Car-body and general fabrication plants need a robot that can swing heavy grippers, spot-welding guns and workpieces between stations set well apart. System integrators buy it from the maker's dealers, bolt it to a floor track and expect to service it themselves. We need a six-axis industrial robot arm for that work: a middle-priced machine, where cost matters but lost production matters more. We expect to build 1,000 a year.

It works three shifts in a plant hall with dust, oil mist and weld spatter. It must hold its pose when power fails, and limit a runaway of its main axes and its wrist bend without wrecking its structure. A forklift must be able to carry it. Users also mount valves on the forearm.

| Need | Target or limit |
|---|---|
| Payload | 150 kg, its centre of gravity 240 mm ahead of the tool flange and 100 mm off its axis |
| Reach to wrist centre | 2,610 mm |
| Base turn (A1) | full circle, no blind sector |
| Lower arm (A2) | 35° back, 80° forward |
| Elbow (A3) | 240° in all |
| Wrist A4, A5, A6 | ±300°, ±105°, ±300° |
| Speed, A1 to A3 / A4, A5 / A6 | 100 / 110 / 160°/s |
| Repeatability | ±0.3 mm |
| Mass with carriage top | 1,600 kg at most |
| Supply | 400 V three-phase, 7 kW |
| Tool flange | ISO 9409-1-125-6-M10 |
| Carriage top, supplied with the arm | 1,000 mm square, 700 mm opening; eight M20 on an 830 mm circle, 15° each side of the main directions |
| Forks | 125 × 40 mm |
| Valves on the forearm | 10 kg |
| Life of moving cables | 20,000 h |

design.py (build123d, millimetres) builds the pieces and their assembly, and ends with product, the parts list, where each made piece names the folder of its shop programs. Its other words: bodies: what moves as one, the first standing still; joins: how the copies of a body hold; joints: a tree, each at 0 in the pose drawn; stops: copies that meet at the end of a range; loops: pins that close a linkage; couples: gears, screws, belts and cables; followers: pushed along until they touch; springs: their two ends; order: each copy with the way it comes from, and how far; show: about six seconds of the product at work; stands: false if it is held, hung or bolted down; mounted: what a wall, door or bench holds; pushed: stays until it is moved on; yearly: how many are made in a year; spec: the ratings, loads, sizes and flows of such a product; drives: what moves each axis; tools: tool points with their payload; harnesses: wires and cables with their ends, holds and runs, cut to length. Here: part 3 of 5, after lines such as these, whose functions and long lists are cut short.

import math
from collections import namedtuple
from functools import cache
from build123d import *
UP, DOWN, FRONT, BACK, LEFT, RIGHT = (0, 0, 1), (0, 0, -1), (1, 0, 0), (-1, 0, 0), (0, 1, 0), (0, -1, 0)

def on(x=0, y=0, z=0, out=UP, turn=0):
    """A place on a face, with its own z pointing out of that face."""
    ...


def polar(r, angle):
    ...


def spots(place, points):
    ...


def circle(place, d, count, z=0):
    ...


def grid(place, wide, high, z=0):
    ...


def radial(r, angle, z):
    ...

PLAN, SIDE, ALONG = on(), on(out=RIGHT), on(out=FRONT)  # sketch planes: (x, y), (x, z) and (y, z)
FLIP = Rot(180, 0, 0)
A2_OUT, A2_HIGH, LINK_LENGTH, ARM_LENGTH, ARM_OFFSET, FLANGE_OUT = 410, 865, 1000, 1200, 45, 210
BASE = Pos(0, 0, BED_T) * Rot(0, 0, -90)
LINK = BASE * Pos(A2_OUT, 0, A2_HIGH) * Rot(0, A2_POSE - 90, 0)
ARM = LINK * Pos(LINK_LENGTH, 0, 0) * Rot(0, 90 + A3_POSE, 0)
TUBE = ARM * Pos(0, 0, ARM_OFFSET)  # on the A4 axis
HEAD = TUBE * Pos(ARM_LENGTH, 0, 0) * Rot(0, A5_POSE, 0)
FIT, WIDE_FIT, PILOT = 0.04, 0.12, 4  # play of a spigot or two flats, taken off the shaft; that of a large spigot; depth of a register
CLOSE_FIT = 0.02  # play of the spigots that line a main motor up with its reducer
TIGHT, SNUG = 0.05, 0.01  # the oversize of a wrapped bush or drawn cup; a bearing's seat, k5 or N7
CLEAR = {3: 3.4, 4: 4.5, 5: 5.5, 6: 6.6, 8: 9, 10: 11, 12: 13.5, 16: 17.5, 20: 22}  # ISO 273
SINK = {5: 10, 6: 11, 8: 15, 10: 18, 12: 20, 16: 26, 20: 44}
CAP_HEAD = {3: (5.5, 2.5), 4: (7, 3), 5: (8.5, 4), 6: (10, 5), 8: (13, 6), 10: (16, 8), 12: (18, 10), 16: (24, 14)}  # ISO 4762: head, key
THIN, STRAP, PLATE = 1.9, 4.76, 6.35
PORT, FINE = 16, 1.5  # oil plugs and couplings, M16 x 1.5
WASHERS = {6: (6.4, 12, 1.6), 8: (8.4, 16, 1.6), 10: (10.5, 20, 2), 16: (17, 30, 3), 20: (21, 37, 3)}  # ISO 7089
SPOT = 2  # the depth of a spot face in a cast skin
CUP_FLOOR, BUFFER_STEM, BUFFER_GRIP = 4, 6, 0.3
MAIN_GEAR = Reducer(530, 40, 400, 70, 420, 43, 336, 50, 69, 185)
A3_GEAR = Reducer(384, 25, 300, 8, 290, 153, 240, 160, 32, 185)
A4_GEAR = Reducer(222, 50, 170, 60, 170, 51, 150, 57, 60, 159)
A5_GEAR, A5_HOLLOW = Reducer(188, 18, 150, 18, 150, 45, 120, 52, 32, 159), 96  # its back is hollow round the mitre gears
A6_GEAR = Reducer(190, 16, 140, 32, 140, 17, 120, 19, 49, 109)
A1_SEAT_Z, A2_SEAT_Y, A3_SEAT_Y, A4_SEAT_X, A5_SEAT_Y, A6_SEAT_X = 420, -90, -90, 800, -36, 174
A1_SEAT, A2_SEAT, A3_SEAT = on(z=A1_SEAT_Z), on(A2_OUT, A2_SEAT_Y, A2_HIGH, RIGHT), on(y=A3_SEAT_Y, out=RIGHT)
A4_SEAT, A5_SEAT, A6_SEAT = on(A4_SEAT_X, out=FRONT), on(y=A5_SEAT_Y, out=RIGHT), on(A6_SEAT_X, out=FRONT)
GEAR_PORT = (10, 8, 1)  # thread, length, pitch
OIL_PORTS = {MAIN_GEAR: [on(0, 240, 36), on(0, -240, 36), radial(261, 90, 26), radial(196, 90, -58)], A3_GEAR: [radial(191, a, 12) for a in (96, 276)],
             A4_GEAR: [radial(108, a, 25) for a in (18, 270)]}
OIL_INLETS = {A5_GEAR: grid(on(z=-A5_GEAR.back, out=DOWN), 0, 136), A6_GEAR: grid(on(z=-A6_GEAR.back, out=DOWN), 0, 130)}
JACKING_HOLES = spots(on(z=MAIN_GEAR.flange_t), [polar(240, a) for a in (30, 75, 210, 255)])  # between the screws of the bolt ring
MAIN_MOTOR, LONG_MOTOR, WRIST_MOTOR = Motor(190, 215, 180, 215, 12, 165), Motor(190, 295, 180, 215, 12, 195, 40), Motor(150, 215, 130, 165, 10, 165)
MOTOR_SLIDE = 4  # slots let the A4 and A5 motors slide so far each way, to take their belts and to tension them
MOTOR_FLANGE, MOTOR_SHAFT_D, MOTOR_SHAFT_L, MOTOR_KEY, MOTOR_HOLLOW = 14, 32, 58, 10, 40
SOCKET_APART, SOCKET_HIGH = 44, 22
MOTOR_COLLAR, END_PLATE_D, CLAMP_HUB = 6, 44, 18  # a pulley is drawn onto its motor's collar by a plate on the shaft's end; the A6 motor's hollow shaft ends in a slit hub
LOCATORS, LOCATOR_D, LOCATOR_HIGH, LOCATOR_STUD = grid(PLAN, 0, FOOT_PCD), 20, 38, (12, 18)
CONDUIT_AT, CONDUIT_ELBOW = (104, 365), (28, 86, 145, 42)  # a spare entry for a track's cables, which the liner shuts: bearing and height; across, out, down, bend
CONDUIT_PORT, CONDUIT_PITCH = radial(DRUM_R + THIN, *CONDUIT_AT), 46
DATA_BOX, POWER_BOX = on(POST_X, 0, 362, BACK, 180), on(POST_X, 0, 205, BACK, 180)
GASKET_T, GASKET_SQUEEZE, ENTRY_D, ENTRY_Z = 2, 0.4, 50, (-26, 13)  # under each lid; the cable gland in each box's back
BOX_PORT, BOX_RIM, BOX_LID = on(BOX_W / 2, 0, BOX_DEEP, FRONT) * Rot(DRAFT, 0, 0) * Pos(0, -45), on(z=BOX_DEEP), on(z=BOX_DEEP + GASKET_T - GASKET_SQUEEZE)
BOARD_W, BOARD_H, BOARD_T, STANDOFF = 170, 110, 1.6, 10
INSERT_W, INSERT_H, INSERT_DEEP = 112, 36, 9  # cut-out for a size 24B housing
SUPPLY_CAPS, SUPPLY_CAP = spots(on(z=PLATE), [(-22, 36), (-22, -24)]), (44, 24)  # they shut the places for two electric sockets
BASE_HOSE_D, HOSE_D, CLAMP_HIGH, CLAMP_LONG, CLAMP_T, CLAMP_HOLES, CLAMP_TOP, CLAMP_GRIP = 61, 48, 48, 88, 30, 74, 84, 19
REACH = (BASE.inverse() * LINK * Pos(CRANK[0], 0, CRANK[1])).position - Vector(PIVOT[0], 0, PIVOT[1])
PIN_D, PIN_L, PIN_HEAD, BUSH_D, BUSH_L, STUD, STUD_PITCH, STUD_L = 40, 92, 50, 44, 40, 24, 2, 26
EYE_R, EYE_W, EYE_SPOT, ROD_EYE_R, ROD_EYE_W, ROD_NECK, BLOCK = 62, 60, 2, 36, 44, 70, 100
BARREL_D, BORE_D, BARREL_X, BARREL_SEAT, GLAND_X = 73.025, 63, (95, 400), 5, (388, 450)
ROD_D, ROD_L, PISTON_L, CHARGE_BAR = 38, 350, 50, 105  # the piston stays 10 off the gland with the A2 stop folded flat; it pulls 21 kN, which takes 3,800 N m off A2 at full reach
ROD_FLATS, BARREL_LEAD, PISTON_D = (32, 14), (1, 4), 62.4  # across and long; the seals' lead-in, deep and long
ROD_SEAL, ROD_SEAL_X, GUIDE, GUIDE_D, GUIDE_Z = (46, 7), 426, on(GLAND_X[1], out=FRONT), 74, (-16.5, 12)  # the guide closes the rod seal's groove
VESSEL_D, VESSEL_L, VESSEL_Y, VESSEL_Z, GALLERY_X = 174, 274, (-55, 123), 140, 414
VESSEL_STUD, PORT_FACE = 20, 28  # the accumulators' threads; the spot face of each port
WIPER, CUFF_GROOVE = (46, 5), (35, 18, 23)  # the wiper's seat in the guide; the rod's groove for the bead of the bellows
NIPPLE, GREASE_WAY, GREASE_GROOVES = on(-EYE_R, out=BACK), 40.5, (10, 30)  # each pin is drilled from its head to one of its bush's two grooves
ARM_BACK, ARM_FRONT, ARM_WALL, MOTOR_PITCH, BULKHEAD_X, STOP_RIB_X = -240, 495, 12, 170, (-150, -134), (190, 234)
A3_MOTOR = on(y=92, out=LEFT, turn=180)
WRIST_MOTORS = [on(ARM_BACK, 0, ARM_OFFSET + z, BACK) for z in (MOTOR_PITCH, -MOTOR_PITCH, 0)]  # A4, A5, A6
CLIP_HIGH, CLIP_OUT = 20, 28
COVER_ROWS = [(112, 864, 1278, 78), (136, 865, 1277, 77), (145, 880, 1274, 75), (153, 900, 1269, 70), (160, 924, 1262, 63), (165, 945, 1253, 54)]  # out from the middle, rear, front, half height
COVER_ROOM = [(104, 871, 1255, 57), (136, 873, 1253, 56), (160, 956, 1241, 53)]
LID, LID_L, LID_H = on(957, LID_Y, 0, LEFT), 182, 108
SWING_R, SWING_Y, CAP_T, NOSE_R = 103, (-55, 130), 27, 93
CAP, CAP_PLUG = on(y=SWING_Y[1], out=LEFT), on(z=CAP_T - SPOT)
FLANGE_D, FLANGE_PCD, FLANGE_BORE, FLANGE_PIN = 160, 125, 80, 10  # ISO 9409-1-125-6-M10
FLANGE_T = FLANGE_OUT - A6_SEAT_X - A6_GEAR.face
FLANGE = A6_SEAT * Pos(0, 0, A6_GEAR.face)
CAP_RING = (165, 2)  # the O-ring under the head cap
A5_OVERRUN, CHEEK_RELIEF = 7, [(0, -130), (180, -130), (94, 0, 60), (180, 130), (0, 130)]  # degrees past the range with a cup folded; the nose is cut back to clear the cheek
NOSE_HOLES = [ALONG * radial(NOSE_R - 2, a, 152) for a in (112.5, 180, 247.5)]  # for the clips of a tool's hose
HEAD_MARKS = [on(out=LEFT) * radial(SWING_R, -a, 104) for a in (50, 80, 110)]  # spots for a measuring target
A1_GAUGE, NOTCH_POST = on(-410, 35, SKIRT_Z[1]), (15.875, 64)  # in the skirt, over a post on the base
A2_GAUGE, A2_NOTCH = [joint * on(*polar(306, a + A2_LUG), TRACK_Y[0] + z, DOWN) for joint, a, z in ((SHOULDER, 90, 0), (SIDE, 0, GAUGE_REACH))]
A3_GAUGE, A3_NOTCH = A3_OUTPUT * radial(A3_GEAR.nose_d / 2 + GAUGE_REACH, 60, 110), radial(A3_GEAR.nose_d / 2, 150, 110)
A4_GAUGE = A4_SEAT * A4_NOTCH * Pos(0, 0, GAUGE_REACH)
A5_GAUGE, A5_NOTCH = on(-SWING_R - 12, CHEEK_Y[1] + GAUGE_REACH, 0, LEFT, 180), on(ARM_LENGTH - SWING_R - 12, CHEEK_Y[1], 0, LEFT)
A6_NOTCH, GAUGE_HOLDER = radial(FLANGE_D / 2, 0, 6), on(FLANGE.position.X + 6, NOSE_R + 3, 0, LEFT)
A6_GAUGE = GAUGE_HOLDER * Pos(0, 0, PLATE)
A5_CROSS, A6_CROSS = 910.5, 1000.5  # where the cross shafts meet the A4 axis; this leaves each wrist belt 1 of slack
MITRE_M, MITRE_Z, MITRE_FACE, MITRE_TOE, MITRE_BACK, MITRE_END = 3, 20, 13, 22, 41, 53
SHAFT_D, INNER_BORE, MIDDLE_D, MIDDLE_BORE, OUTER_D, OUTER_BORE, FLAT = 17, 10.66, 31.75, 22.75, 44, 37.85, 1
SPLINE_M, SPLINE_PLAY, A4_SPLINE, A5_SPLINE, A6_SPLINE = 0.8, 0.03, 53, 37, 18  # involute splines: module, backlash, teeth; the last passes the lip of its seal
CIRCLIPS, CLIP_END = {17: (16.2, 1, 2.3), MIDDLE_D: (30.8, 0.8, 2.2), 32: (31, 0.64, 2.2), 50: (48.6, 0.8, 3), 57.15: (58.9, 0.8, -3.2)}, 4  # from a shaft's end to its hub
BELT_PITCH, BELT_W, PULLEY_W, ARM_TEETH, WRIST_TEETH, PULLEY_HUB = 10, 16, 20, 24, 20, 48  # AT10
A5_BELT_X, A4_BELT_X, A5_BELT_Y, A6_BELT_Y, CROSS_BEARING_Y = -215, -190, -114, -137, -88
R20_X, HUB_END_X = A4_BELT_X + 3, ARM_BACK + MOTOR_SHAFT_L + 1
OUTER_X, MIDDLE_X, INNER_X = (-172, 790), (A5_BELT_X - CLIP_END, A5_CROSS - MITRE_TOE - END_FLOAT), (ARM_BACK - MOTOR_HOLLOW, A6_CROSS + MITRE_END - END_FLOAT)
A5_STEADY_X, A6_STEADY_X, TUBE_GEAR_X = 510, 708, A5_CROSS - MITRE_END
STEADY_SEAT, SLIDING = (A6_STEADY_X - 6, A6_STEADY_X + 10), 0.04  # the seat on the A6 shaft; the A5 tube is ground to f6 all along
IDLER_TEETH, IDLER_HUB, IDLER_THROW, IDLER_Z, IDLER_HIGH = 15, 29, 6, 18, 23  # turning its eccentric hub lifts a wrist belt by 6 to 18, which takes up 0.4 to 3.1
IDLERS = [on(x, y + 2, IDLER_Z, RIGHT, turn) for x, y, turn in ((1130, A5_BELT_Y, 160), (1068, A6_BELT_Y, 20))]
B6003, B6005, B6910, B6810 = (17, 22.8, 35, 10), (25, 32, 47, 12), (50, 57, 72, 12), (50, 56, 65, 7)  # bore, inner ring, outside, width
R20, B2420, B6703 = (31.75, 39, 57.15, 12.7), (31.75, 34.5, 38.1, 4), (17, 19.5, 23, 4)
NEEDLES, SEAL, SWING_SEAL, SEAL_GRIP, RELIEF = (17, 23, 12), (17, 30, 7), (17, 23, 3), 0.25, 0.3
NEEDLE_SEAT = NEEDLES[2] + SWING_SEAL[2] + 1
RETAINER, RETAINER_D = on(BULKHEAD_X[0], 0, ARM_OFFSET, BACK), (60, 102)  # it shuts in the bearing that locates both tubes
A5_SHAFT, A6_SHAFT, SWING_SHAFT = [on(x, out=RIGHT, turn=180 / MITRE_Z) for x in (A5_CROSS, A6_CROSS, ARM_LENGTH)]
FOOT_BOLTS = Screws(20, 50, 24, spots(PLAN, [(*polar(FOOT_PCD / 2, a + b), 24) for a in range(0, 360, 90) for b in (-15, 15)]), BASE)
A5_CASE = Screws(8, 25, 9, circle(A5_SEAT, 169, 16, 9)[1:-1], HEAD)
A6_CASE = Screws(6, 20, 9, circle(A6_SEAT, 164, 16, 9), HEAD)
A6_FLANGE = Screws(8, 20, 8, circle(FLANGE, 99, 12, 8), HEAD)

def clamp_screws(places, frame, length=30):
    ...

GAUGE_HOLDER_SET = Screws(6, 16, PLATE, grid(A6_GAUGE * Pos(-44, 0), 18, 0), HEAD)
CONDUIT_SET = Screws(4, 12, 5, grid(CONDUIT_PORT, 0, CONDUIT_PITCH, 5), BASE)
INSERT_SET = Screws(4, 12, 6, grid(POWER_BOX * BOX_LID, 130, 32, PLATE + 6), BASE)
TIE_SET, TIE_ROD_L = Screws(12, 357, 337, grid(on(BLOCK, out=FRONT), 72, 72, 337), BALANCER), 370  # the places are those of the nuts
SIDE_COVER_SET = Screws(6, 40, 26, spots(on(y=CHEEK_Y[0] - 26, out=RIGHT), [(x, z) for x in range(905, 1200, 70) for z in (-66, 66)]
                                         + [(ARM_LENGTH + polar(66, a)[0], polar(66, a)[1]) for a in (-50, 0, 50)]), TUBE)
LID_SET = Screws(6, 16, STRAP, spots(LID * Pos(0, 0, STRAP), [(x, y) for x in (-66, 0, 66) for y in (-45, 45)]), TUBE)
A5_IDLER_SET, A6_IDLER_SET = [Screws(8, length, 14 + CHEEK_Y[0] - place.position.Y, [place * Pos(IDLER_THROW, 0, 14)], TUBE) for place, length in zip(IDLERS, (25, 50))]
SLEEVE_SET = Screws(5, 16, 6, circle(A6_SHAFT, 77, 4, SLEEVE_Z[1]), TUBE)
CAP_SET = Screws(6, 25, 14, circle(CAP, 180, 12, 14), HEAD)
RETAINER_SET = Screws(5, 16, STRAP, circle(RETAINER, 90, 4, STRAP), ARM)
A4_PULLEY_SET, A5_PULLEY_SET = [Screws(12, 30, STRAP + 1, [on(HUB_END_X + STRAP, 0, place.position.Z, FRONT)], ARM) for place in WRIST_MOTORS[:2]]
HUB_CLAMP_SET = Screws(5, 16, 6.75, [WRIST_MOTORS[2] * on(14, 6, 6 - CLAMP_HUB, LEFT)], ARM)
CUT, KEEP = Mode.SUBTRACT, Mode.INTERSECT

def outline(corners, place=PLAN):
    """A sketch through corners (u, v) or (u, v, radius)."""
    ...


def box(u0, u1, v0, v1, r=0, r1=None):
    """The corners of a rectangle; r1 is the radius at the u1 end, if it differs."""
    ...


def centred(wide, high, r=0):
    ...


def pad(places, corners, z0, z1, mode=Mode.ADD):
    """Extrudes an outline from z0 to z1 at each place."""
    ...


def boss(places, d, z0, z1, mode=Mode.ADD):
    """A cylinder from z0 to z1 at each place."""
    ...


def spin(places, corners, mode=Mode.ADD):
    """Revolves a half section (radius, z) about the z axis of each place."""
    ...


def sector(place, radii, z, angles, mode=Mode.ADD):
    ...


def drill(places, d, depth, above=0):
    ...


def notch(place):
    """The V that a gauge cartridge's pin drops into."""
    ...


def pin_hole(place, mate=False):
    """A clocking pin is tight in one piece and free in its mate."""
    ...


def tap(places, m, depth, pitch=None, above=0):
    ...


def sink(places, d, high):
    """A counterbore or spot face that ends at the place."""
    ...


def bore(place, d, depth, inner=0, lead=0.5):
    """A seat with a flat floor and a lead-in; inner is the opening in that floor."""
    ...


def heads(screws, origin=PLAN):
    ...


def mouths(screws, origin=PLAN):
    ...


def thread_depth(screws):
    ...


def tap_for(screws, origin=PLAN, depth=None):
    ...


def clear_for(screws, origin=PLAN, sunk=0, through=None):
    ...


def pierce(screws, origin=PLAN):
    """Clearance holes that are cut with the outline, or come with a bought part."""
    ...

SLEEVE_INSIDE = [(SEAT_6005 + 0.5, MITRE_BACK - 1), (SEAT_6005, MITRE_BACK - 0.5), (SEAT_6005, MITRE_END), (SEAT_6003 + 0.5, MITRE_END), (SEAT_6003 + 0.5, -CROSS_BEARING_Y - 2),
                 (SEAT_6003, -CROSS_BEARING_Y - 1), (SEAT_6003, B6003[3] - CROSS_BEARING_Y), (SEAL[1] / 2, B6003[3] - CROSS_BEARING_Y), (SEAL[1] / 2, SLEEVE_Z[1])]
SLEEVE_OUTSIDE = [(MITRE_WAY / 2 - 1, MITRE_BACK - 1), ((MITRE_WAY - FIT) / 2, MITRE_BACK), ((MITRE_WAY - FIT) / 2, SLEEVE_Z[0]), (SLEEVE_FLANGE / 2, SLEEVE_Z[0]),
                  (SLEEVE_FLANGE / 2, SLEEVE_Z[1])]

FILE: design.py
def make_bearing_sleeve():
    with BuildPart() as part:
        spin(PLAN, SLEEVE_OUTSIDE + SLEEVE_INSIDE[::-1])
        clear_for(SLEEVE_SET, A6_SHAFT)
    return part.part


def cover_body(rows):
    with BuildPart() as body:
        loft([outline(box(rear, front, -half, half, 36, half - 2), on(y=-out, out=RIGHT)) for out, rear, front, half in rows], ruled=True)
    return body.part


def make_belt_cover():
    with BuildPart() as part:
        add(cover_body(COVER_ROWS))
        add(cover_body(COVER_ROOM), mode=CUT)
        clear_for(SIDE_COVER_SET, sunk=24)
    return part.part


def make_gear_lid():
    with BuildPart() as part:
        pad(PLAN, centred(LID_L, LID_H, 16), 0, STRAP)
        pierce(LID_SET, LID)
        tap(on(z=STRAP), PORT, STRAP + 3, FINE)
    return part.part


@cache
def head_skin():
    with BuildPart() as drum:
        loft([outline(centred(102, high, 44), on(x, out=FRONT)) for x, high in ((30, 178), (125, 150))])
        spin(on(out=LEFT, turn=90), box(0, SWING_R, 2 * SWING_Y[0], SWING_Y[1], 0, 2))
        fillet(drum.edges(Select.NEW), 20)
        boss(SIDE, 4 * SWING_R, -SWING_Y[0], -2 * SWING_Y[0], CUT)
    with BuildPart() as skin:
        spin(ALONG, [(0, 96), (NOSE_R - 8, 96, 36), (NOSE_R, A6_SEAT_X), (0, A6_SEAT_X)])
        pad(SIDE, CHEEK_RELIEF, -SWING_Y[0], 120, CUT)
        add(drum.part)
        pad(A5_GAUGE, box(-24, 12, -13, 13, 0, 10), -14, 0)
        pad(GAUGE_HOLDER, box(-66, A6_SEAT_X - GAUGE_HOLDER.position.X, -14, 14, 10, 0), -20, 0)
        boss(NOSE_HOLES, 14, -6, 0)
    return skin.part


@cache
def head_room():
    with BuildPart() as room:
        spin(on(out=LEFT, turn=180), [(0, -95), (72, -95), (72, -8, 4), (90, -2, 6), (90, MITRE_BACK - 1, 8), (0, MITRE_BACK - 1)])
        spin(on(out=LEFT), [(0, 60), (91, 60, 8), (91, 100, 6), (80, 108, 4), (80, 170), (0, 170)])
        spin(ALONG, [(0, 50), (26, 50), (28, 104, 10), (62, 118, 8), (62, A6_SEAT_X + 40), (0, A6_SEAT_X + 40)])
    return room.part


def make_swing_head():
    with BuildPart() as part:
        add(head_skin())
        add(head_room(), mode=CUT)
        bore(on(y=SWING_Y[0], out=RIGHT), A5_GEAR.flange_d, A5_SEAT_Y - SWING_Y[0], 144)
        bore(A5_SEAT, A5_GEAR.body_d + 2, A5_GEAR.back + 2, 144, 0)  # both reducers are bedded in flange sealant
        bore(on(y=MITRE_BACK - 1, out=RIGHT), B6005[2] - SNUG, B6005[3] + 1)
        sink(on(y=62, out=RIGHT), 38, 10)
        bore(A6_SEAT, A6_GEAR.body_d, A6_GEAR.back + 2, 124)
        for screws in (A5_CASE, A6_CASE, CAP_SET, GAUGE_HOLDER_SET):
            tap_for(screws)
        tap(A5_GAUGE * on(z=-14, out=DOWN), 10, 17)
        tap(NOSE_HOLES, 5, 8, above=2)
        drill(HEAD_MARKS, 5, 2, 1)
        bore(CAP, CAP_RING[0] + 2 * CAP_RING[1], 0.75 * CAP_RING[1], 160, 0)
        drill(circle(on(y=60, out=LEFT), 100, 4), 14, 22)  # oil ways between the cap's plug and the gears
    return part.part


def cap_skin():
    with BuildPart() as skin:
        spin(PLAN, [(0, 0), (SWING_R - 2, 0), (SWING_R - 3, CAP_T - 5, 6), (70, CAP_T, 20), (0, CAP_T)])
    return skin.part


def cap_room():
    with BuildPart() as room:
        spin(PLAN, [(0, -10), (81, -10), (76, CAP_T - 11, 6), (20, CAP_T - 11), (16, CAP_T - 14), (0, CAP_T - 14)])
    return room.part


def make_head_cap():
    with BuildPart() as part:
        add(cap_skin())
        add(cap_room(), mode=CUT)
        clear_for(CAP_SET, CAP, sunk=12)
        sink(CAP_PLUG, 24, SPOT)
        tap(CAP_PLUG, PORT, 16, FINE)
    return part.part


def make_gauge_holder():
    with BuildPart() as part:
        pad(PLAN, box(-64, 10, -13, 13, 9), 0, PLATE)
        pierce(GAUGE_HOLDER_SET, GAUGE_HOLDER)
        tap(on(z=PLATE), 10, PLATE + 3)
    return part.part


def make_tool_flange():
    spigot, r = (A6_GEAR.input_d + 1 - FIT) / 2, FLANGE_BORE / 2
    with BuildPart() as part:
        spin(PLAN, [(0, -PILOT), (spigot - 0.5, -PILOT), (spigot, 0.5 - PILOT), (spigot, 0), (FLANGE_D / 2, 0), (FLANGE_D / 2, FLANGE_T - 1), (FLANGE_D / 2 - 1, FLANGE_T),
                    (r + 0.5, FLANGE_T), (r, FLANGE_T - 0.5), (r, FLANGE_T - 8), (0, FLANGE_T - 8)])
        clear_for(A6_FLANGE, FLANGE, sunk=FLANGE_T - A6_FLANGE.grip)
        tap(circle(PLAN, FLANGE_PCD, 6, FLANGE_T), 10, FLANGE_T + 3)
        bore(on(FLANGE_PCD / 2, 0, FLANGE_T), FLANGE_PIN, 12)
        notch(A6_NOTCH)
    return part.part


def flat_r(d, play=2 * FIT):
    """How far the flats of a shaft of nominal size d lie from its axis."""
    return (round(d) - play) / 2 - FLAT


def flats(d, z0, z1, play=2 * FIT):
    """Two driving flats."""
    pad([PLAN, Rot(0, 0, 180)], box(-d, d, flat_r(d, play), d), z0, z1, CUT)


def spline_d(teeth):
    return SPLINE_M * (teeth + 2)


def spline(teeth, heights, play=0):
    """The outline of an involute spline; heights are in modules from the pitch circle."""
    r = SPLINE_M * teeth / 2
    roll = lambda at: math.acos(min(r * math.cos(math.radians(20)) / at, 1))
    involute = lambda at: math.tan(roll(at)) - roll(at)
    flank = [(at, math.degrees((math.pi * SPLINE_M / 2 - play) / 2 / r + involute(r) - involute(at))) for at in (r + h * SPLINE_M for h in heights)]
    tooth = [(at, -half) for at, half in flank] + flank[::-1]
    return [polar(at, k * 360 / teeth + half) for k in range(teeth) for at, half in tooth]


GEAR_SEAT, TURNED_LEAD, GROUND_LEAD = MITRE_END - MITRE_TOE, (0.7, 1.5), (0.2, 1.5)  # the leads are deep and long
# Each long shaft has a hardened spline end, whose spigot is pressed into it: a ground pilot, and behind that a straight knurl
SplineEnd = namedtuple("SplineEnd", "teeth long seat bore")
A4_END, A5_END, A6_END = SplineEnd(A4_SPLINE, OUTER_X[1] - A4_SEAT_X + A4_GEAR.back, 38.5, 33.45), SplineEnd(A5_SPLINE, GEAR_SEAT, 23.5, 19.05), SplineEnd(A6_SPLINE, GEAR_SEAT, 11, 0)
SPIGOT_L, SPIGOT_TIGHT, KNURL_L, END_COLLAR, END_NECK = 32, 0.03, 14, 3, 14  # the hob runs out in the neck
END_X = {end: x[1] - end.long - END_NECK for end, x in ((A4_END, OUTER_X), (A5_END, MIDDLE_X), (A6_END, INNER_X))}
# steps: each diameter and where it ends; first, last: the flats at the two ends; end: a spline end in place of the last; clips: where the circlips' grooves begin;
# steady: diameter and floor of the seat for the next shaft's bearing
Shaft = namedtuple("Shaft", "steps bore first last end clips steady", defaults=(0, None, (), ()))


def stepped(start, *steps):
    return [(d, x - start) for d, x in steps]


def cross_shaft(d, length):
    return Shaft([(d, length)], 0, GEAR_SEAT, PULLEY_W, clips=[length - CLIP_END])


A4_TUBE = Shaft(stepped(OUTER_X[0], (OUTER_D, END_X[A4_END])), OUTER_BORE, BULKHEAD_X[0] + B6810[3] + CLIP_END - OUTER_X[0], end=A4_END,
                steady=stepped(OUTER_X[0], (B2420[2] + CLOSE_FIT, A5_STEADY_X)))
A5_TUBE = Shaft(stepped(MIDDLE_X[0], (MIDDLE_D - SLIDING, END_X[A5_END])), MIDDLE_BORE, R20_X - MIDDLE_X[0],
                end=A5_END, clips=[CLIP_END - CIRCLIPS[MIDDLE_D][1] - 0.1, R20_X + R20[3] - MIDDLE_X[0]], steady=stepped(MIDDLE_X[0], (B6703[2] + CLOSE_FIT, A6_STEADY_X)))
A6_TUBE = Shaft(stepped(INNER_X[0], (SHAFT_D, ARM_BACK + CLAMP_HUB + 2), (17.4, STEADY_SEAT[0]), (SHAFT_D - SNUG, STEADY_SEAT[1]), (SHAFT_D - 0.06, END_X[A6_END])),
                INNER_BORE, MOTOR_HOLLOW, end=A6_END)
A5_CROSS_SHAFT, A6_CROSS_SHAFT = [cross_shaft(SHAFT_D + SNUG, PULLEY_W - y - MITRE_TOE) for y in (A5_BELT_Y, A6_BELT_Y)]
PIVOT_SHAFT = cross_shaft(SHAFT_D, PULLEY_W - A6_BELT_Y + MITRE_END)
SET_SCREW = 6  # M6 x 6; two in the A4 tube's pulley bear on its flats
SET_SCREWS = [radial(flat_r(OUTER_D) + SET_SCREW, a, PULLEY_W + 7) for a in (90, -90)]


def shaft_side(shaft):
    """The outer side of the half section, with lead-ins and the circlip's groove."""
    (first, _), (last, length), (deep, long) = shaft.steps[0], shaft.steps[-1], GROUND_LEAD if shaft.end else TURNED_LEAD
    middle = [(d / 2, z) for (before, z), (after, _) in zip(shaft.steps, shaft.steps[1:]) for d in (before, after)]
    for start in shaft.clips:
        floor, thick, _ = CIRCLIPS[min(CIRCLIPS, key=lambda d: abs(d - first))]
        middle += [(first / 2, start), (floor / 2, start), (floor / 2, start + thick + 0.1), (first / 2, start + thick + 0.1)]
    return [(first / 2 - deep, 0), (first / 2, long), *sorted(middle, key=lambda corner: corner[1]), (last / 2, length - long), (last / 2 - deep, length)]


def shaft_inside(shaft):
    """The inner side: a lead-in, and the seats of the steady bearing and the spline end."""
    r, length = shaft.bore / 2, shaft.steps[-1][1]
    if not shaft.end:
        return [(0, 0), (0, length)]
    seats = [(shaft.bore, 0), *shaft.steady, (shaft.end.seat, length - SPIGOT_L - 2)]
    return [(r + 0.4, 0), (r, 2), *[(d / 2, z) for (before, _), (after, z) in zip(seats, seats[1:]) for d in (before, after)], (shaft.end.seat / 2, length)]


def drive_shaft(shaft):
    (first, _), (last, length) = shaft.steps[0], shaft.steps[-1]
    with BuildPart() as part:
        spin(PLAN, shaft_side(shaft) + shaft_inside(shaft)[::-1])
        flats(first, 0, shaft.first)
        if shaft.last:
            flats(last, length - shaft.last, length)
    return part.part


def end_sides(end):
    """The outer and the inner side of a spline end's half section; z = 0 is its shoulder."""
    (deep, long), seat, tip, top = TURNED_LEAD, (end.seat + SPIGOT_TIGHT) / 2, spline_d(end.teeth) / 2, END_NECK + end.long
    neck = tip - 2.25 * SPLINE_M - 0.05
    outside = [(seat - 0.5, -SPIGOT_L), (seat, long - SPIGOT_L), (seat, 0), (tip, 0), (tip, END_COLLAR), (neck, END_COLLAR, 1), (neck, END_NECK, 1), (tip, END_NECK),
               (tip, top - long), (tip - deep, top)]
    return outside, [(seat - 0.9, -SPIGOT_L), (end.bore / 2, 6 - SPIGOT_L), (end.bore / 2, top)] if end.bore else [(0, -SPIGOT_L), (0, top)]


def spline_end(end):
    outside, inside = end_sides(end)
    with BuildPart() as part:
        spin(PLAN, outside + inside[::-1])
        with BuildSketch(Plane.XY.offset(END_NECK - 2)):
            Circle(spline_d(end.teeth))
            Polygon(spline(end.teeth, (-1.25, 0, 1.1), SPLINE_PLAY), align=None, mode=CUT)
        extrude(amount=end.long + 2, mode=CUT)
    return part.part


def make_a4_spline_end():
    return spline_end(A4_END)


def make_a5_spline_end():
    return spline_end(A5_END)


def make_a6_spline_end():
    return spline_end(A6_END)


def make_a4_drive_tube():
    return drive_shaft(A4_TUBE)


def make_a5_drive_tube():
    return drive_shaft(A5_TUBE)


def make_a6_drive_shaft():
    return drive_shaft(A6_TUBE)


def make_shaft_end_plate():
    with BuildPart() as part:
        add(make_ring(CLEAR[A4_PULLEY_SET.m], END_PLATE_D, STRAP))
    return part.part


def make_bearing_retainer():
    with BuildPart() as part:
        add(make_ring(*RETAINER_D, STRAP))
        pierce(RETAINER_SET, RETAINER)
    return part.part


def make_a5_cross_shaft():
    return drive_shaft(A5_CROSS_SHAFT)


def make_a6_cross_shaft():
    return drive_shaft(A6_CROSS_SHAFT)


def make_swing_shaft():
    return drive_shaft(PIVOT_SHAFT)


# ---------------------------------------------------------------- bought units

def flat_bore(d, z0, z1):
    """A bore with two driving flats."""
    with BuildPart() as plug:
        boss(PLAN, d, z0, z1)
        flats(d, z0, z1, 0)
    add(plug.part, mode=CUT)


def splined_bore(teeth, z0, z1):
    r = spline_d(teeth) / 2 + 1
    pad(PLAN, spline(teeth, (-1, 0, 1.2)), z0, z1, CUT)
    spin([on(z=z0), on(z=z1, out=DOWN)], [(0, 0), (r, 0), (0, r)], CUT)


def keyed_bore(z0, z1):
    boss(PLAN, MOTOR_SHAFT_D, z0, z1, CUT)
    pad(PLAN, box(0, MOTOR_SHAFT_D / 2 + 3.3, -MOTOR_KEY / 2, MOTOR_KEY / 2), z0, z1, CUT)  # DIN 6885


def make_reducer_case(gear, screws, seat, zero=None, pin=None):
    inner, flange, body = gear.out_d / 2 + 0.01, (gear.flange_d - WIDE_FIT) / 2, (gear.body_d - (CLOSE_FIT if gear in (MAIN_GEAR, A3_GEAR) else WIDE_FIT)) / 2
    back = [(inner, -gear.back), (body - 1, -gear.back), (body, 1 - gear.back), (body, 0)]
    with BuildPart() as part:
        spin(PLAN, back + [(flange - 1, 0), (flange, 1), (flange, gear.flange_t - 1), (flange - 1, gear.flange_t), (gear.nose_d / 2, gear.flange_t),
                           (gear.nose_d / 2, gear.nose), (inner, gear.nose)])
        pierce(screws, seat)
        if screws.grip < gear.flange_t:
            boss(heads(screws, seat), SINK[screws.m], 0, gear.flange_t, CUT)
        for port in OIL_PORTS.get(gear) or OIL_INLETS[gear]:
            x, y, z = (port * Pos(0, 0, -20)).position
            boss(port, 7, -24, 0, CUT)
            boss(radial(0, math.degrees(math.atan2(y, x)), z), 6, 0, math.hypot(x, y), CUT)
        if gear in OIL_PORTS:
            boss(OIL_PORTS[gear], GEAR_PORT[0], -GEAR_PORT[1] - 2, 0, CUT)
            boss(OIL_PORTS[gear], 16, 0, 6, CUT)
        if gear == MAIN_GEAR:
            boss(JACKING_HOLES, 12, -gear.flange_t, 0, CUT)
        if zero:
            notch(zero)
            pin_hole(seat.inverse() * pin, mate=True)
    return part.part


def input_collar(gear, gap=0):
    """The locating bearing of a reducer's input."""
    spin(PLAN, box(gear.input_d / 2 - 1, gear.input_d / 2 + 4 + gap, 3 - gap, 9 + gap), CUT if gap else Mode.ADD)


def make_reducer_output(gear, *tapped, through=None):
    with BuildPart() as part:
        spin(PLAN, box((gear.input_d + 1) / 2, (gear.out_d - WIDE_FIT) / 2, 1 - gear.back, gear.face))
        spin(PLAN, box(gear.input_d / 2 + 0.05, gear.input_d / 2 + 1, 1 - gear.back, gear.face - 8))
        input_collar(gear, 0.05)
        if gear is A5_GEAR:
            boss(PLAN, A5_HOLLOW, -gear.back, 1, CUT)
        for screws, seat in tapped:
            boss(mouths(screws, seat), screws.m, -thread_depth(screws), 0, CUT)
        if through:
            pierce(*through)
            boss(heads(*through), SINK[through[0].m], 0, gear.back + gear.face, CUT)
    return part.part


def make_main_reducer_input():
    ends = (-MAIN_GEAR.back - 30, MAIN_GEAR.face + 30)
    with BuildPart() as part:
        boss(PLAN, MAIN_GEAR.input_d, *ends)
        input_collar(MAIN_GEAR)
        keyed_bore(ends[0], ends[0] + MOTOR_SHAFT_L)
        keyed_bore(ends[1] - MOTOR_SHAFT_L, ends[1])
    return part.part


def make_a3_reducer_input():
    mouth = A3_SEAT_Y - A3_MOTOR.position.Y + 12
    with BuildPart() as part:
        boss(PLAN, A3_GEAR.input_d, mouth, A3_GEAR.face - 8)
        boss(PLAN, 48, mouth, mouth + 54)
        input_collar(A3_GEAR)
        keyed_bore(mouth, mouth + 48)
    return part.part


def make_a4_reducer_input():
    with BuildPart() as part:
        boss(PLAN, A4_GEAR.input_d, -A4_GEAR.back, A4_GEAR.face - 8)
        input_collar(A4_GEAR)
        splined_bore(A4_SPLINE, -A4_GEAR.back, A4_GEAR.face - 8)
    return part.part


def make_a5_reducer_input():
    end, (floor, thick, _) = A5_SEAT_Y - A5_BELT_Y + PULLEY_W, CIRCLIPS[A5_GEAR.input_d]
    with BuildPart() as part:
        spin(PLAN, box(SHAFT_D / 2 + 1, A5_GEAR.input_d / 2, 1, end))
        flats(A5_GEAR.input_d, end - PULLEY_W, end)
        input_collar(A5_GEAR)
        boss(PLAN, NEEDLES[1], end - NEEDLE_SEAT, end, CUT)
        spin(on(z=end - CLIP_END), box(floor / 2, floor, 0, thick + 0.1), CUT)
    return part.part


def make_a6_reducer_input():
    with BuildPart() as part:
        boss(PLAN, SHAFT_D, MITRE_TOE - A6_SEAT_X, MITRE_END - A6_SEAT_X)
        flats(SHAFT_D, -A6_SEAT_X, MITRE_END - A6_SEAT_X)
        boss(PLAN, 30, MITRE_END - A6_SEAT_X, 0)
        boss(PLAN, A6_GEAR.input_d, -A6_GEAR.back, A6_GEAR.face - 8)
        input_collar(A6_GEAR)
    return part.part


def motor_sockets(motor):
    """The mouths of the power and the resolver socket; those of the wrist motors are angled forward."""
    x, z = motor.square / 2 + SOCKET_HIGH, motor.sockets
    return [on(x, y, z - SOCKET_HIGH, DOWN) if motor is WRIST_MOTOR else on(x, y, z, FRONT) for y in (-SOCKET_APART / 2, SOCKET_APART / 2)]


def rotor_section(motor, gap):
    """The rotor with its two journals; gap is the air round it."""
    r, end = motor.square * 0.27 + gap * 10, motor.length - 60
    return [(20 + gap, -PILOT), (20 + gap, 24 - gap * 10), (r, 24 - gap * 10), (r, end + gap * 10), (15 + gap, end + gap * 10), (15 + gap, end + 30 + gap), (0, end + 30 + gap)]


def make_motor(motor):
    slide, spigot = (MOTOR_SLIDE, (motor.spigot - WIDE_FIT) / 2) if motor is WRIST_MOTOR else (0, (motor.spigot - CLOSE_FIT) / 2)
    half, flute = motor.square / 2, polar(motor.pcd / 2, 45)[0] - SINK[motor.m] / 2 - 3 - slide / 2
    corner = [(half - 2, flute, 3), (flute, flute, 8), (flute, half - 2, 3)]
    fluted = [(*tuple(Vector(u, v).rotate(Axis.Z, a))[:2], r) for a in range(0, 360, 90) for u, v, r in corner]
    with BuildPart() as part:
        pad(PLAN, centred(motor.square, motor.square, 22), 0, MOTOR_FLANGE)
        spin(PLAN, [(0, -PILOT), (spigot - 0.4, -PILOT), (spigot, 0.4 - PILOT), (spigot, 0), (0, 0)])
        pad(PLAN, fluted, MOTOR_FLANGE, motor.length - 75)
        pad(PLAN, [(u * half / (half - 2), v * half / (half - 2), r) for u, v, r in fluted], motor.length - 75, motor.length - 26)  # brake
        spin(PLAN, box(0, half - 10, motor.length - 40, motor.length, 0, 8))  # resolver
        boss([p for hole in circle(PLAN, motor.pcd, 4) for p in grid(hole, 0, 2 * slide)], CLEAR[motor.m], 0, MOTOR_FLANGE, CUT)
        if slide:
            pad(circle(PLAN, motor.pcd, 4), centred(CLEAR[motor.m], 2 * slide), 0, MOTOR_FLANGE, CUT)
        for socket, d in zip(motor_sockets(motor), (motor.power, 23)):
            if motor is WRIST_MOTOR:
                pad(socket, box(-SOCKET_HIGH - 2, 14, -14, 14, 0, 8), -36, -10)
            boss(socket, d, -SOCKET_HIGH - 3, 0)
        spin(PLAN, [(0, -PILOT)] + rotor_section(motor, 0.05), CUT)
    return part.part


def make_rotor(motor):
    with BuildPart() as part:
        spin(PLAN, [(0, -PILOT)] + rotor_section(motor, 0))
        boss(PLAN, MOTOR_SHAFT_D, -MOTOR_SHAFT_L, 0)
        pad(PLAN, box(0, MOTOR_SHAFT_D / 2 + 3, -MOTOR_KEY / 2, MOTOR_KEY / 2), 4 - MOTOR_SHAFT_L, -9)
        if motor is WRIST_MOTOR:
            boss(PLAN, 39, -MOTOR_COLLAR, 0)
            boss(mouths(A4_PULLEY_SET, WRIST_MOTORS[0]), A4_PULLEY_SET.m, -thread_depth(A4_PULLEY_SET), 0, CUT)
    return part.part


def make_a6_rotor():
    with BuildPart() as part:
        spin(PLAN, [(0, -PILOT)] + rotor_section(WRIST_MOTOR, 0))
        boss(PLAN, 39, -CLAMP_HUB, 0)
        boss(PLAN, SHAFT_D + SNUG, -CLAMP_HUB, 0, CUT)
        flat_bore(SHAFT_D + FIT, 0, MOTOR_HOLLOW + 1)
        pad(PLAN, box(0, 20, -0.75, 0.75), -CLAMP_HUB, -PILOT - 1, CUT)  # two slits free the hub's jaw
        pad(PLAN, box(0, 20, 0, 20), -PILOT - 2, -PILOT - 1, CUT)
        boss(heads(HUB_CLAMP_SET, WRIST_MOTORS[2]), CLEAR[HUB_CLAMP_SET.m], -HUB_CLAMP_SET.grip, 0, CUT)
        boss(heads(HUB_CLAMP_SET, WRIST_MOTORS[2]), 9, 0, 20, CUT)
        boss(mouths(HUB_CLAMP_SET, WRIST_MOTORS[2]), HUB_CLAMP_SET.m, -20, 0, CUT)
    return part.part


def make_mitre_gear(hub, splines=0, seal=None):
    """The apex is at the origin and the hub points along +z."""
    r = MITRE_M * MITRE_Z / 2
    cone = r * math.sqrt(2)
    toe, base = 1 - MITRE_FACE / cone, cone * math.cos(math.radians(20))
    involute = lambda at: math.tan(math.acos(min(base / at, 1))) - math.acos(min(base / at, 1))
    flank = []
    for high in (-1.5, -0.8, -0.3, 0.3, 1):
        rise = high * MITRE_M
        half = ((math.pi * MITRE_M / 4 - 0.08) / cone + involute(cone) - involute(cone + rise)) * math.sqrt(2)
        flank.append(Vector(*polar(r + rise / math.sqrt(2), math.degrees(half)), r - rise / math.sqrt(2)))
    heel = flank + [Vector(p.X, -p.Y, p.Z) for p in flank[::-1]]
    heel = [p * (2 * r / (p.X + p.Z)) for p in heel]
    tooth = Solid.make_loft([Wire.make_polygon([p * f for p in heel]) for f in (0.99, toe + 0.01)], True)
    root = 1.25 * MITRE_M / math.sqrt(2)
    with BuildPart() as part:
        spin(PLAN, [(0, MITRE_TOE), ((r - root) * MITRE_TOE / (r + root), MITRE_TOE), (r - root, r + root), (hub / 2 + 3, r + root + 3),
                    (hub / 2 + 3, MITRE_BACK), ((hub + SNUG) / 2, MITRE_BACK), ((hub + SNUG) / 2, MITRE_END), (0, MITRE_END)])
        with PolarLocations(0, MITRE_Z):
            add(tooth)
        if splines:
            splined_bore(splines, MITRE_TOE, MITRE_END)
        else:
            flat_bore(SHAFT_D + FIT, 0, MITRE_END)
        if seal:
            spin(PLAN, box(seal[1] / 2, seal[1] / 2 + 2, MITRE_TOE - seal[2] - 0.5, MITRE_TOE + 2))
    return part.part


CORD, TOOTH, BELT_BACK = 0.9, 2.5, 1.1  # the land lies under the pitch line; tooth height; the back lies over it


def pitch_r(teeth):
    return teeth * BELT_PITCH / (2 * math.pi)


def toothed(teeth, flanged=True):
    r = pitch_r(teeth) - CORD
    with BuildPart() as wheel:
        boss(PLAN, 2 * r, 0, PULLEY_W)
        groove = extrude(outline([(r - TOOTH - 0.2, -2.7), (r + 1, -4.6), (r + 1, 4.6), (r - TOOTH - 0.2, 2.7)]), PULLEY_W, dir=UP, mode=Mode.PRIVATE)
        with PolarLocations(0, teeth, 180 / teeth * (teeth == ARM_TEETH)):
            add(groove, mode=CUT)
        if flanged:  # each belt is guided by its tube pulley or its idler, and slips over the other pulleys from the side
            boss([PLAN, on(z=PULLEY_W - 1.5)], 2 * r + 6, 0, 1.5)
    return wheel.part


def make_idler_wheel():
    with BuildPart() as part:
        add(Pos(0, 0, 2) * toothed(IDLER_TEETH))
        boss(PLAN, IDLER_HUB + FIT, 0, IDLER_HIGH, CUT)
        boss(PLAN, IDLER_HUB + 6 + FIT, 7 - FIT, 17 + FIT, CUT)
    return part.part

def make_idler_hub():
    with BuildPart() as part:
        boss(PLAN, IDLER_HUB, 0, IDLER_HIGH)
        boss(PLAN, IDLER_HUB + 6, 7, 17)
        pierce(A5_IDLER_SET, IDLERS[0])
        boss(heads(A5_IDLER_SET, IDLERS[0]), 14, 0, IDLER_HIGH, CUT)
        boss(grid(on(-6), 0, 12), 4, IDLER_HIGH - 6, IDLER_HIGH, CUT)  # for a pin spanner
    return part.part


def clip_groove(d, z, way=1):
    floor, thick, wide = CIRCLIPS[d]
    spin(PLAN, box(floor / 2, floor / 2 + wide, z, z + way * (thick + 0.1)), CUT)


def make_pulley(teeth, hole):
    bearing, seat = R20_X - A4_BELT_X, BULKHEAD_X[0] - A4_BELT_X
    with BuildPart() as part:
        add(toothed(teeth, teeth == ARM_TEETH))
        if teeth == WRIST_TEETH:  # room for the circlip
            boss(PLAN, hole + 15, PULLEY_W - CLIP_END, PULLEY_W, CUT)
        elif hole == OUTER_D:  # it runs in a bearing, and carries that of the middle tube; a ring shuts each in
            boss(PLAN, B6810[1] - 1, PULLEY_W, seat)
            boss(PLAN, B6810[0] + SNUG, PULLEY_W, seat + B6810[3] + CLIP_END)
            boss(PLAN, R20[2] - SNUG, 0, bearing + R20[3], CUT)
            clip_groove(B6810[0], seat + B6810[3])
            clip_groove(R20[2], bearing, -1)
            boss(SET_SCREWS, SET_SCREW, -8, 2, CUT)
        else:  # its hub bears on the inner ring of the middle tube's bearing
            boss(PLAN, R20[1] - 1, PULLEY_W, R20_X - A5_BELT_X)
        flat_bore(hole + FIT, 0, 60)
    return part.part


def make_motor_pulley(belt_x):
    collar, end = ARM_BACK + MOTOR_COLLAR - belt_x, HUB_END_X - belt_x
    with BuildPart() as part:
        add(toothed(ARM_TEETH, False))
        boss(PLAN, PULLEY_HUB, collar, end)
        boss(PLAN, END_PLATE_D + 3, end, end + PULLEY_W, CUT)
        keyed_bore(collar, end)
    return part.part


Span = namedtuple("Span", "start normal length centre r wrap")  # a straight run, and the wheel that the belt then wraps


def belt_spans(teeth, centres, idler=None):
    """The loop, clockwise from the first pulley, and how far along it the first pitch begins."""
    r = pitch_r(teeth)
    wheels = [(Vector(0, 0), r), *([(idler, pitch_r(IDLER_TEETH))] if idler else []), (Vector(centres, 0), r)]
    pairs = list(zip(wheels, wheels[1:] + wheels[:1]))
    normals = [math.degrees(math.atan2((b - a).Y, (b - a).X) + math.acos((ra - rb) / (b - a).length)) for (a, ra), (b, rb) in pairs]
    spans = [Span(a + polar(ra, n), n, math.sqrt((b - a).length ** 2 - (ra - rb) ** 2), b, rb, rb * math.radians((n - after) % 360))
             for ((a, ra), (b, rb)), n, after in zip(pairs, normals, normals[1:] + normals[:1])]
    return spans, r * math.radians(normals[0] - 90) + -centres % BELT_PITCH / 2


def idler_turn(*belt):
    """The bearing of the idler's groove that a tooth of the belt lies in."""
    (span, *_), start = belt_spans(*belt)
    return span.normal - math.degrees((start + BELT_PITCH / 2 - span.length) % BELT_PITCH / span.r)


def make_belt(*belt):
    spans, start = belt_spans(*belt)
    loop = sum(span.length + span.wrap for span in spans)

    def along(s, high):
        """The point so far along the loop, and so high over the pitch line."""
        s %= loop
        for span in spans:
            if s < span.length:
                return span.start + polar(s, span.normal - 90) + polar(high, span.normal)
            if s < span.length + span.wrap or span is spans[-1]:
                return span.centre + polar(span.r + high, span.normal - math.degrees((s - span.length) / span.r))
            s -= span.length + span.wrap

    tooth, count, s = [(1.3, 0.04 - CORD), (2.5, -CORD - TOOTH), (7.5, -CORD - TOOTH), (8.7, 0.04 - CORD)], round(loop / BELT_PITCH), 0
    with BuildPart() as part:
        with BuildSketch(Plane.XY.offset((PULLEY_W - BELT_W) / 2)):
            with BuildLine():
                for span in spans:
                    Line(along(s, BELT_BACK), along(s + span.length, BELT_BACK))
                    ThreePointArc(*[along(s + span.length + span.wrap * k / 2, BELT_BACK) for k in range(3)])
                    s += span.length + span.wrap
            make_face()
            Polygon([along(start + k * loop / count + u, high) for k in range(count) for u, high in tooth][::-1], align=None, mode=CUT)
        extrude(amount=BELT_W)
    return part.part


def make_ring(inner, outer, wide):
    """A bearing's ring, a bush, a seal or a washer."""
    with BuildPart() as part:
        spin(PLAN, box(inner / 2, outer / 2, 0, wide))
    return part.part


def make_pivot_bush():
    with BuildPart() as part:
        add(make_ring(PIN_D, BUSH_D + TIGHT, BUSH_L))
        boss(radial(0, 180, BUSH_L / 2), 6, 0, BUSH_D, CUT)  # grease hole
        boss([on(z=z) for z in GREASE_GROOVES], PIN_D + 1.2, -2, 2, CUT)
        pad(PLAN, box(-PIN_D / 2 - 0.3, 0, -2, 2), *GREASE_GROOVES, CUT)
    return part.part


def make_circlip(d):
    floor, thick, wide = CIRCLIPS[d]
    with BuildPart() as part:
        sector(PLAN, sorted((floor / 2, floor / 2 + wide)), (0, thick), (100, 440))
    return part.part


def make_pin(d, length):
    with BuildPart() as part:
        spin(PLAN, box(0, d / 2, -length / 2, length / 2, 0, 1))
    return part.part


def make_o_ring(inner, cord):
    with BuildPart() as part:
        Torus((inner + cord) / 2, cord / 2)
    return part.part


def hexagon(across):
    return [polar(across / math.sqrt(3), a) for a in range(0, 360, 60)]


@cache
def make_cap_screw(m, length):
    head, key = CAP_HEAD[m]
    with BuildPart() as part:
        spin(PLAN, [(0, -length), (m / 2 - 0.4, -length), (m / 2, 0.4 - length), (m / 2, 0), (head / 2, 0), (head / 2, 0.9 * m), (head * 0.44, m), (0, m)])
        pad(PLAN, hexagon(key), 0.45 * m, m, CUT)
    return part.part


def make_set_screw():
    with BuildPart() as part:
        spin(PLAN, [(0, -SET_SCREW), (2, -SET_SCREW), (SET_SCREW / 2, 1 - SET_SCREW), (SET_SCREW / 2, 0), (0, 0)])
        pad(PLAN, hexagon(3), -2, 0, CUT)
    return part.part


def make_foot_bolt():
    with BuildPart() as part:
        boss(PLAN, FOOT_BOLTS.m, -FOOT_BOLTS.length, 0)
        pad(PLAN, hexagon(30), 0, 12.5)
    return part.part


def make_locating_pin():
    r, (m, long) = LOCATOR_D / 2 - 0.1, LOCATOR_STUD
    with BuildPart() as part:
        spin(PLAN, [(0, -long), (m / 2, -long), (m / 2, 0), (r, 0), (r, LOCATOR_HIGH - 6), (r - 3, LOCATOR_HIGH), (0, LOCATOR_HIGH)])
        pad(PLAN, hexagon(8), LOCATOR_HIGH - 6, LOCATOR_HIGH, CUT)
    return part.part


def make_tie_rod():
    with BuildPart() as part:
        boss(PLAN, TIE_SET.m, -TIE_ROD_L, 0)
    return part.part


def make_nut(m, across, high, nylon=0):
    with BuildPart() as part:
        pad(PLAN, hexagon(across), 0, high)
        if nylon:
            spin(PLAN, [(0, high), (across / 2 - 0.5, high), (across * 0.4, high + nylon), (0, high + nylon)])
        boss(PLAN, m, 0, high + nylon, CUT)
    return part.part


def make_standoff():
    with BuildPart() as part:
        pad(PLAN, hexagon(5.5), -STANDOFF, 0)
        boss(PLAN, 3, -STANDOFF - 6, -STANDOFF)
        boss(PLAN, 3, -7, 0, CUT)
    return part.part


def make_eye_bolt():
    with BuildPart() as part:  # DIN 580 M20
        spin(PLAN, [(0, -30), (10, -30), (10, 0), (20, 0), (20, 6), (5, 14), (0, 14)])
        with Locations(on(z=35, out=RIGHT)):
            Torus(28, 8)
        pad(PLAN, centred(80, 80), -2, 0, CUT)
        boss(PLAN, 20, -3, 1)
    return part.part


PORT_L, LOCK_NUT = 12, 5


def port_stud(m=PORT):
    boss(PLAN, m, -PORT_L, 0)


def make_screw_plug(m=PORT, long=PORT_L):
    with BuildPart() as part:  # DIN 908
        boss(PLAN, m, -long, 0)
        boss(PLAN, m + 4 + (m > 10), 0, 3)
        pad(PLAN, hexagon(m / 2), -0.375 * long, 3, CUT)
    return part.part


def make_valve(d, high, lever=0):
    """A screw-in valve with its cap, or with its lever."""
    with BuildPart() as part:
        port_stud()
        pad(PLAN, hexagon(22), 0, 10)
        spin(PLAN, [(0, 10), (7, 10), (7, high - 14), (d / 2, high - 14), (d / 2, high, 2), (0, high)])
        if lever:
            pad(PLAN, box(-6, 6, -lever, 0, 5), high - 6, high - 2)
    return part.part


def make_grease_nipple():
    with BuildPart() as part:  # DIN 71412 A
        spin(PLAN, [(0, -5.5), (3, -5.5), (3, 3), (2, 6), (3.25, 8, 1), (2, 10), (0, 10)])
        pad(PLAN, hexagon(7), 0, 3)
    return part.part


def make_coupling():
    with BuildPart() as part:
        port_stud()
        pad(PLAN, hexagon(24), 0, 10)
        spin(PLAN, [(0, 10), (10, 10), (10, 16), (13, 17), (13, 34), (10, 38), (6, 38), (6, 20), (0, 20)])
    return part.part


def make_angled_coupling():
    with BuildPart() as part:
        port_stud()
        pad(PLAN, hexagon(24), 0, 10)
        spin(PLAN, [(0, 10), (13, 10), (13, 66, 12), (0, 66)])
        add(Pos(0, 0, 52) * Rot(-50, -30, 0) * Pos(0, 0, 18) * make_coupling())
    return part.part


def make_breather():
    with BuildPart() as part:
        add(make_coupling())
        boss(PLAN, 8, -PORT_L, 20, CUT)
    return part.part


def make_supply_cap():
    d, high = SUPPLY_CAP
    with BuildPart() as part:
        port_stud(20)
        spin(PLAN, [(0, 0), (d / 2, 0), (d / 2, high, 3), (0, high)])
        boss(circle(PLAN, d + 3, 12), 6, 6, high, CUT)
    return part.part


def make_conduit_elbow():
    d, out, drop, bend = CONDUIT_ELBOW
    knee = on(0, -bend, out - bend, FRONT)
    with BuildPart() as part:
        pad(PLAN, centred(d + 6, 68, 12), 0, CONDUIT_SET.grip)
        boss(on(0, -bend, out, RIGHT), d + 5, 8, 34)
        for across, mode in ((d, Mode.ADD), (d - 7, CUT)):
            boss(PLAN, across, 0, out - bend, mode)
            revolve(Face(Wire.make_circle(across / 2, Plane((0, 0, out - bend)))), Axis(knee.position, FRONT), 90, mode=mode)
            boss(on(0, -bend, out, RIGHT), across, 0, drop - bend, mode)
        pierce(CONDUIT_SET, CONDUIT_PORT)
    return part.part


def make_vent_cap():
    with BuildPart() as part:
        port_stud()
        spin(PLAN, [(0, 0), (50, 0), (48, 44, 34), (0, 50)])
    return part.part


def make_gauge():
    with BuildPart() as part:
        port_stud()
        pad(PLAN, hexagon(22), 0, 8)
        spin(PLAN, [(0, 8), (31, 8, 3), (31, 30), (34, 31), (34, 37, 2), (29, 37), (29, 33), (0, 33)])
        pad(Rot(0, 0, 225 - 270 * CHARGE_BAR / 250), [(-8, -2), (24, 0), (-8, 2)], 33, 34)
        pad([Rot(0, 0, a) for a in range(-45, 226, 27)], box(22, 27, -0.5, 0.5), 32.6, 33, CUT)
    return part.part


def make_accumulator():
    r = VESSEL_D / 2
    with BuildPart() as part:
        boss(PLAN, 20, -VESSEL_STUD, 0)
        pad(PLAN, hexagon(41), 0, 14)
        spin(PLAN, [(0, 11), (r - 1, 11, 76), (r - 1, 168), (r, 170), (r - 1, 172), (r - 1, VESSEL_L - 6, 76), (0, VESSEL_L - 6)])
        boss(PLAN, 18, VESSEL_L - 10, VESSEL_L)  # gas valve
        spin(PLAN, [(0, -VESSEL_STUD), (5, -VESSEL_STUD), (5, 18), (r - 8, 18, 69), (r - 8, VESSEL_L - 13, 69), (0, VESSEL_L - 13)], CUT)
    return part.part


CUFF_R, ROD_CUFF_R, CUFF_RIB, BAND_W = GUIDE_D / 2 + 2.8, ROD_D / 2 + 2.8, 1.5, 9


def make_bellows():
    length, folds, cuff = REACH.length - ROD_NECK - ROD_FLATS[1] - GLAND_X[1], 8, GUIDE_Z[1] + 1
    step = (length - 2 * cuff) / folds
    pleats = [p for k in range(folds) for p in ((CUFF_R, cuff + k * step), (54 - 8 * (k == folds - 1), cuff + (k + 0.5) * step))]
    skin = [(CUFF_R, 0), *pleats, (ROD_CUFF_R, length - cuff), (ROD_CUFF_R, length)]
    bead = [length + ROD_FLATS[1] - z for z in CUFF_GROOVE[:0:-1]]
    with BuildPart() as part:
        spin(PLAN, skin + [(r - 3, z) for r, z in skin[::-1]])
        spin(PLAN, box(CUFF_GROOVE[0] / 2, ROD_CUFF_R - 1, *bead))
        for z in (length, length - CUFF_RIB - BAND_W):  # the band clamp lies between two ribs, and draws the bead into the rod's groove
            spin(PLAN, box(ROD_CUFF_R - 1, ROD_CUFF_R + CUFF_RIB, z - CUFF_RIB, z))
        boss(radial(CUFF_R + 8, -90, cuff + step / 4), 2, -6, 6, CUT)  # it breathes through its underside
    return part.part


def make_band_clamp(r):
    return make_ring(2 * r - 0.4, 2 * r + 1.2, BAND_W)


def make_buffer(cup):
    """Its stem is pushed into the cup's mouth."""
    stem = (cup.bore + BUFFER_GRIP) / 2
    with BuildPart() as part:
        spin(PLAN, [(0, 0), (stem - 3, 0), (stem - 3, -BUFFER_STEM), (stem - 1, -BUFFER_STEM), (stem, 1 - BUFFER_STEM), (stem, 0), (cup.d / 2, 0), (cup.d / 2, cup.buffer, 2), (0, cup.buffer)])
    return part.part


def make_hose_clamp(d, inserts=False):
    screws = clamp_screws([PLAN], BASE)
    with BuildPart() as part:
        pad(SIDE, [(-CLAMP_LONG / 2, 0), (CLAMP_LONG / 2, 0), (CLAMP_LONG / 2, CLAMP_TOP, 24), (-CLAMP_LONG / 2, CLAMP_TOP, 24)], -CLAMP_T / 2, CLAMP_T / 2)
        boss(on(z=CLAMP_HIGH, out=RIGHT), d, -CLAMP_T, CLAMP_T, CUT)
        pad(spots(on(z=CLAMP_TOP), [(x, y) for x in (-14, 0, 14) for y in (-7, 7)]), centred(11, 11, 1), -3, 0, CUT)  # ribs
        pad([on(0, side * CLAMP_T / 2, CLAMP_HIGH, (0, side, 0)) for side in (1, -1)], centred(CLAMP_LONG, 1), -1, 0, CUT)
        pierce(screws)
        if inserts:  # screws from under its foot draw the far half down
            boss(mouths(screws), CLEAR[screws.m], 0, CLAMP_HIGH, CUT)
            boss(mouths(screws), screws.m, 0, CLAMP_TOP, CUT)
        else:
            boss(screws.places, SINK[screws.m], 0, CLAMP_TOP, CUT)
    return part.part


def make_cable_clip(d):
    with BuildPart() as part:
        boss(on(z=CLIP_HIGH, out=FRONT), d + 5, -8, 8)
        pad(ALONG, [(-2, 0), (CLIP_OUT + 8, 0), (CLIP_OUT + 8, 2), (2, 2), (2, CLIP_HIGH), (-2, CLIP_HIGH)], -8, 8)
        boss(on(z=CLIP_HIGH, out=FRONT), d, -8, 8, CUT)
        boss(on(y=CLIP_OUT), CLEAR[6], 0, 2, CUT)
    return part.part


def make_cable_gland(d):
    with BuildPart() as part:
        spin(PLAN, [(0, ENTRY_Z[0]), (28, ENTRY_Z[0], 8), (28, 0), (ENTRY_D / 2, 0), (ENTRY_D / 2, ENTRY_Z[1]), (0, ENTRY_Z[1])])
        pad(PLAN, hexagon(60), -8, 0)
        boss(PLAN, d, *ENTRY_Z, CUT)
    return part.part


def make_motor_socket():
    with BuildPart() as part:
        pad(PLAN, centred(142, 45, 4), 0, INSERT_SET.grip)
        pad(PLAN, centred(INSERT_W + 6, 43, 4), 0, 28)
        pad(PLAN, centred(INSERT_W - 2, INSERT_H - 2, 2), -PLATE - INSERT_DEEP, 0)
        pad(PLAN, centred(INSERT_W - 2, INSERT_H - 2, 2), 14, 28, CUT)
        pierce(INSERT_SET, POWER_BOX * BOX_LID * Pos(0, 0, PLATE))
    return part.part


def make_data_socket():
    with BuildPart() as part:
        port_stud(20)
        pad(PLAN, hexagon(27), 0, 6)
        spin(PLAN, box(9.5, 11.5, 6, 24))
    return part.part


def make_gauge_cartridge():
    with BuildPart() as part:
        boss(PLAN, 10, -PORT_L, 0)
        boss(PLAN, 3, -PORT_L - 8, 0)
        pad(PLAN, hexagon(14), 0, 6)
        boss(PLAN, 12, 6, 18)
    return part.part


# ---------------------------------------------------------------- assembly

def fitted(*sets):
    return [s.frame * p * make_cap_screw(s.m, s.length) for s in sets for p in s.places]


def washers(screws):
    return [screws.frame * p * FLIP * make_ring(*WASHERS[screws.m]) for p in screws.places]


def lifted(z):
    return Pos(0, 0, z)


def buffers(*cups):
    """Cups of one bore share the last one's buffer."""
    return [seat * lifted(CUP_FLOOR + cup.deep) * make_buffer(cups[-1]) for cup in cups for seat in CUP_SEATS[cup]]


def ball_row(bearing):
    return lifted(bearing[3] / 3) * make_ring(bearing[1] - 2, bearing[1] + 0.4 * (bearing[2] - bearing[1]), bearing[3] / 3)


def inner_ring(bearing, locating=False):
    with BuildPart() as part:
        add([make_ring(bearing[0], bearing[1], bearing[3])] + [ball_row(bearing)] * locating)
    return part.part


def outer_ring(bearing, locating=False):
    with BuildPart() as part:
        add(make_ring(bearing[1], bearing[2], bearing[3]))
        if locating:
            add(ball_row(bearing), mode=CUT)
    return part.part


def on_motor_axis(k, x, out=FRONT):
    return ARM * on(x, 0, WRIST_MOTORS[k].position.Z, out)


MITRES = [TUBE * A5_SHAFT, TUBE * on(A6_CROSS, out=FRONT), TUBE * A6_SHAFT, TUBE * SWING_SHAFT * FLIP, HEAD * ALONG]
SEATS_6005 = [place * lifted(MITRE_BACK) for place in MITRES[:4]]
SEATS_6003 = [TUBE * shaft * lifted(-CROSS_BEARING_Y) for shaft in (A5_SHAFT, A6_SHAFT)]
ARM_BUNDLE, COLUMN_BUNDLE, POWER_BUNDLE, SIGNAL_BUNDLE = 28, 16, 32, 19
WRIST_PULLEYS = [TUBE * shaft * lifted(-y) for shaft, y in ((A5_SHAFT, A5_BELT_Y), (A6_SHAFT, A6_BELT_Y), (SWING_SHAFT, A6_BELT_Y))]
WRIST_BELTS = [(WRIST_TEETH, ARM_LENGTH - x, Vector(place.position.X - x, IDLER_Z)) for x, place in zip((A5_CROSS, A6_CROSS), IDLERS)]
CARTRIDGES = [BASE * A1_GAUGE, BASE * A2_GAUGE, LINK * A3_GAUGE, TUBE * A4_GAUGE, HEAD * A5_GAUGE, HEAD * A6_GAUGE]
GEAR_PLUGS = [seat * p for seat, gear in ((BASE * A1_SEAT, MAIN_GEAR), (BASE * A2_SEAT, MAIN_GEAR), (ARM * A3_SEAT, A3_GEAR), (TUBE * A4_SEAT, A4_GEAR)) for p in OIL_PORTS[gear]]
BOXES = [BASE * DATA_BOX, BASE * POWER_BOX]
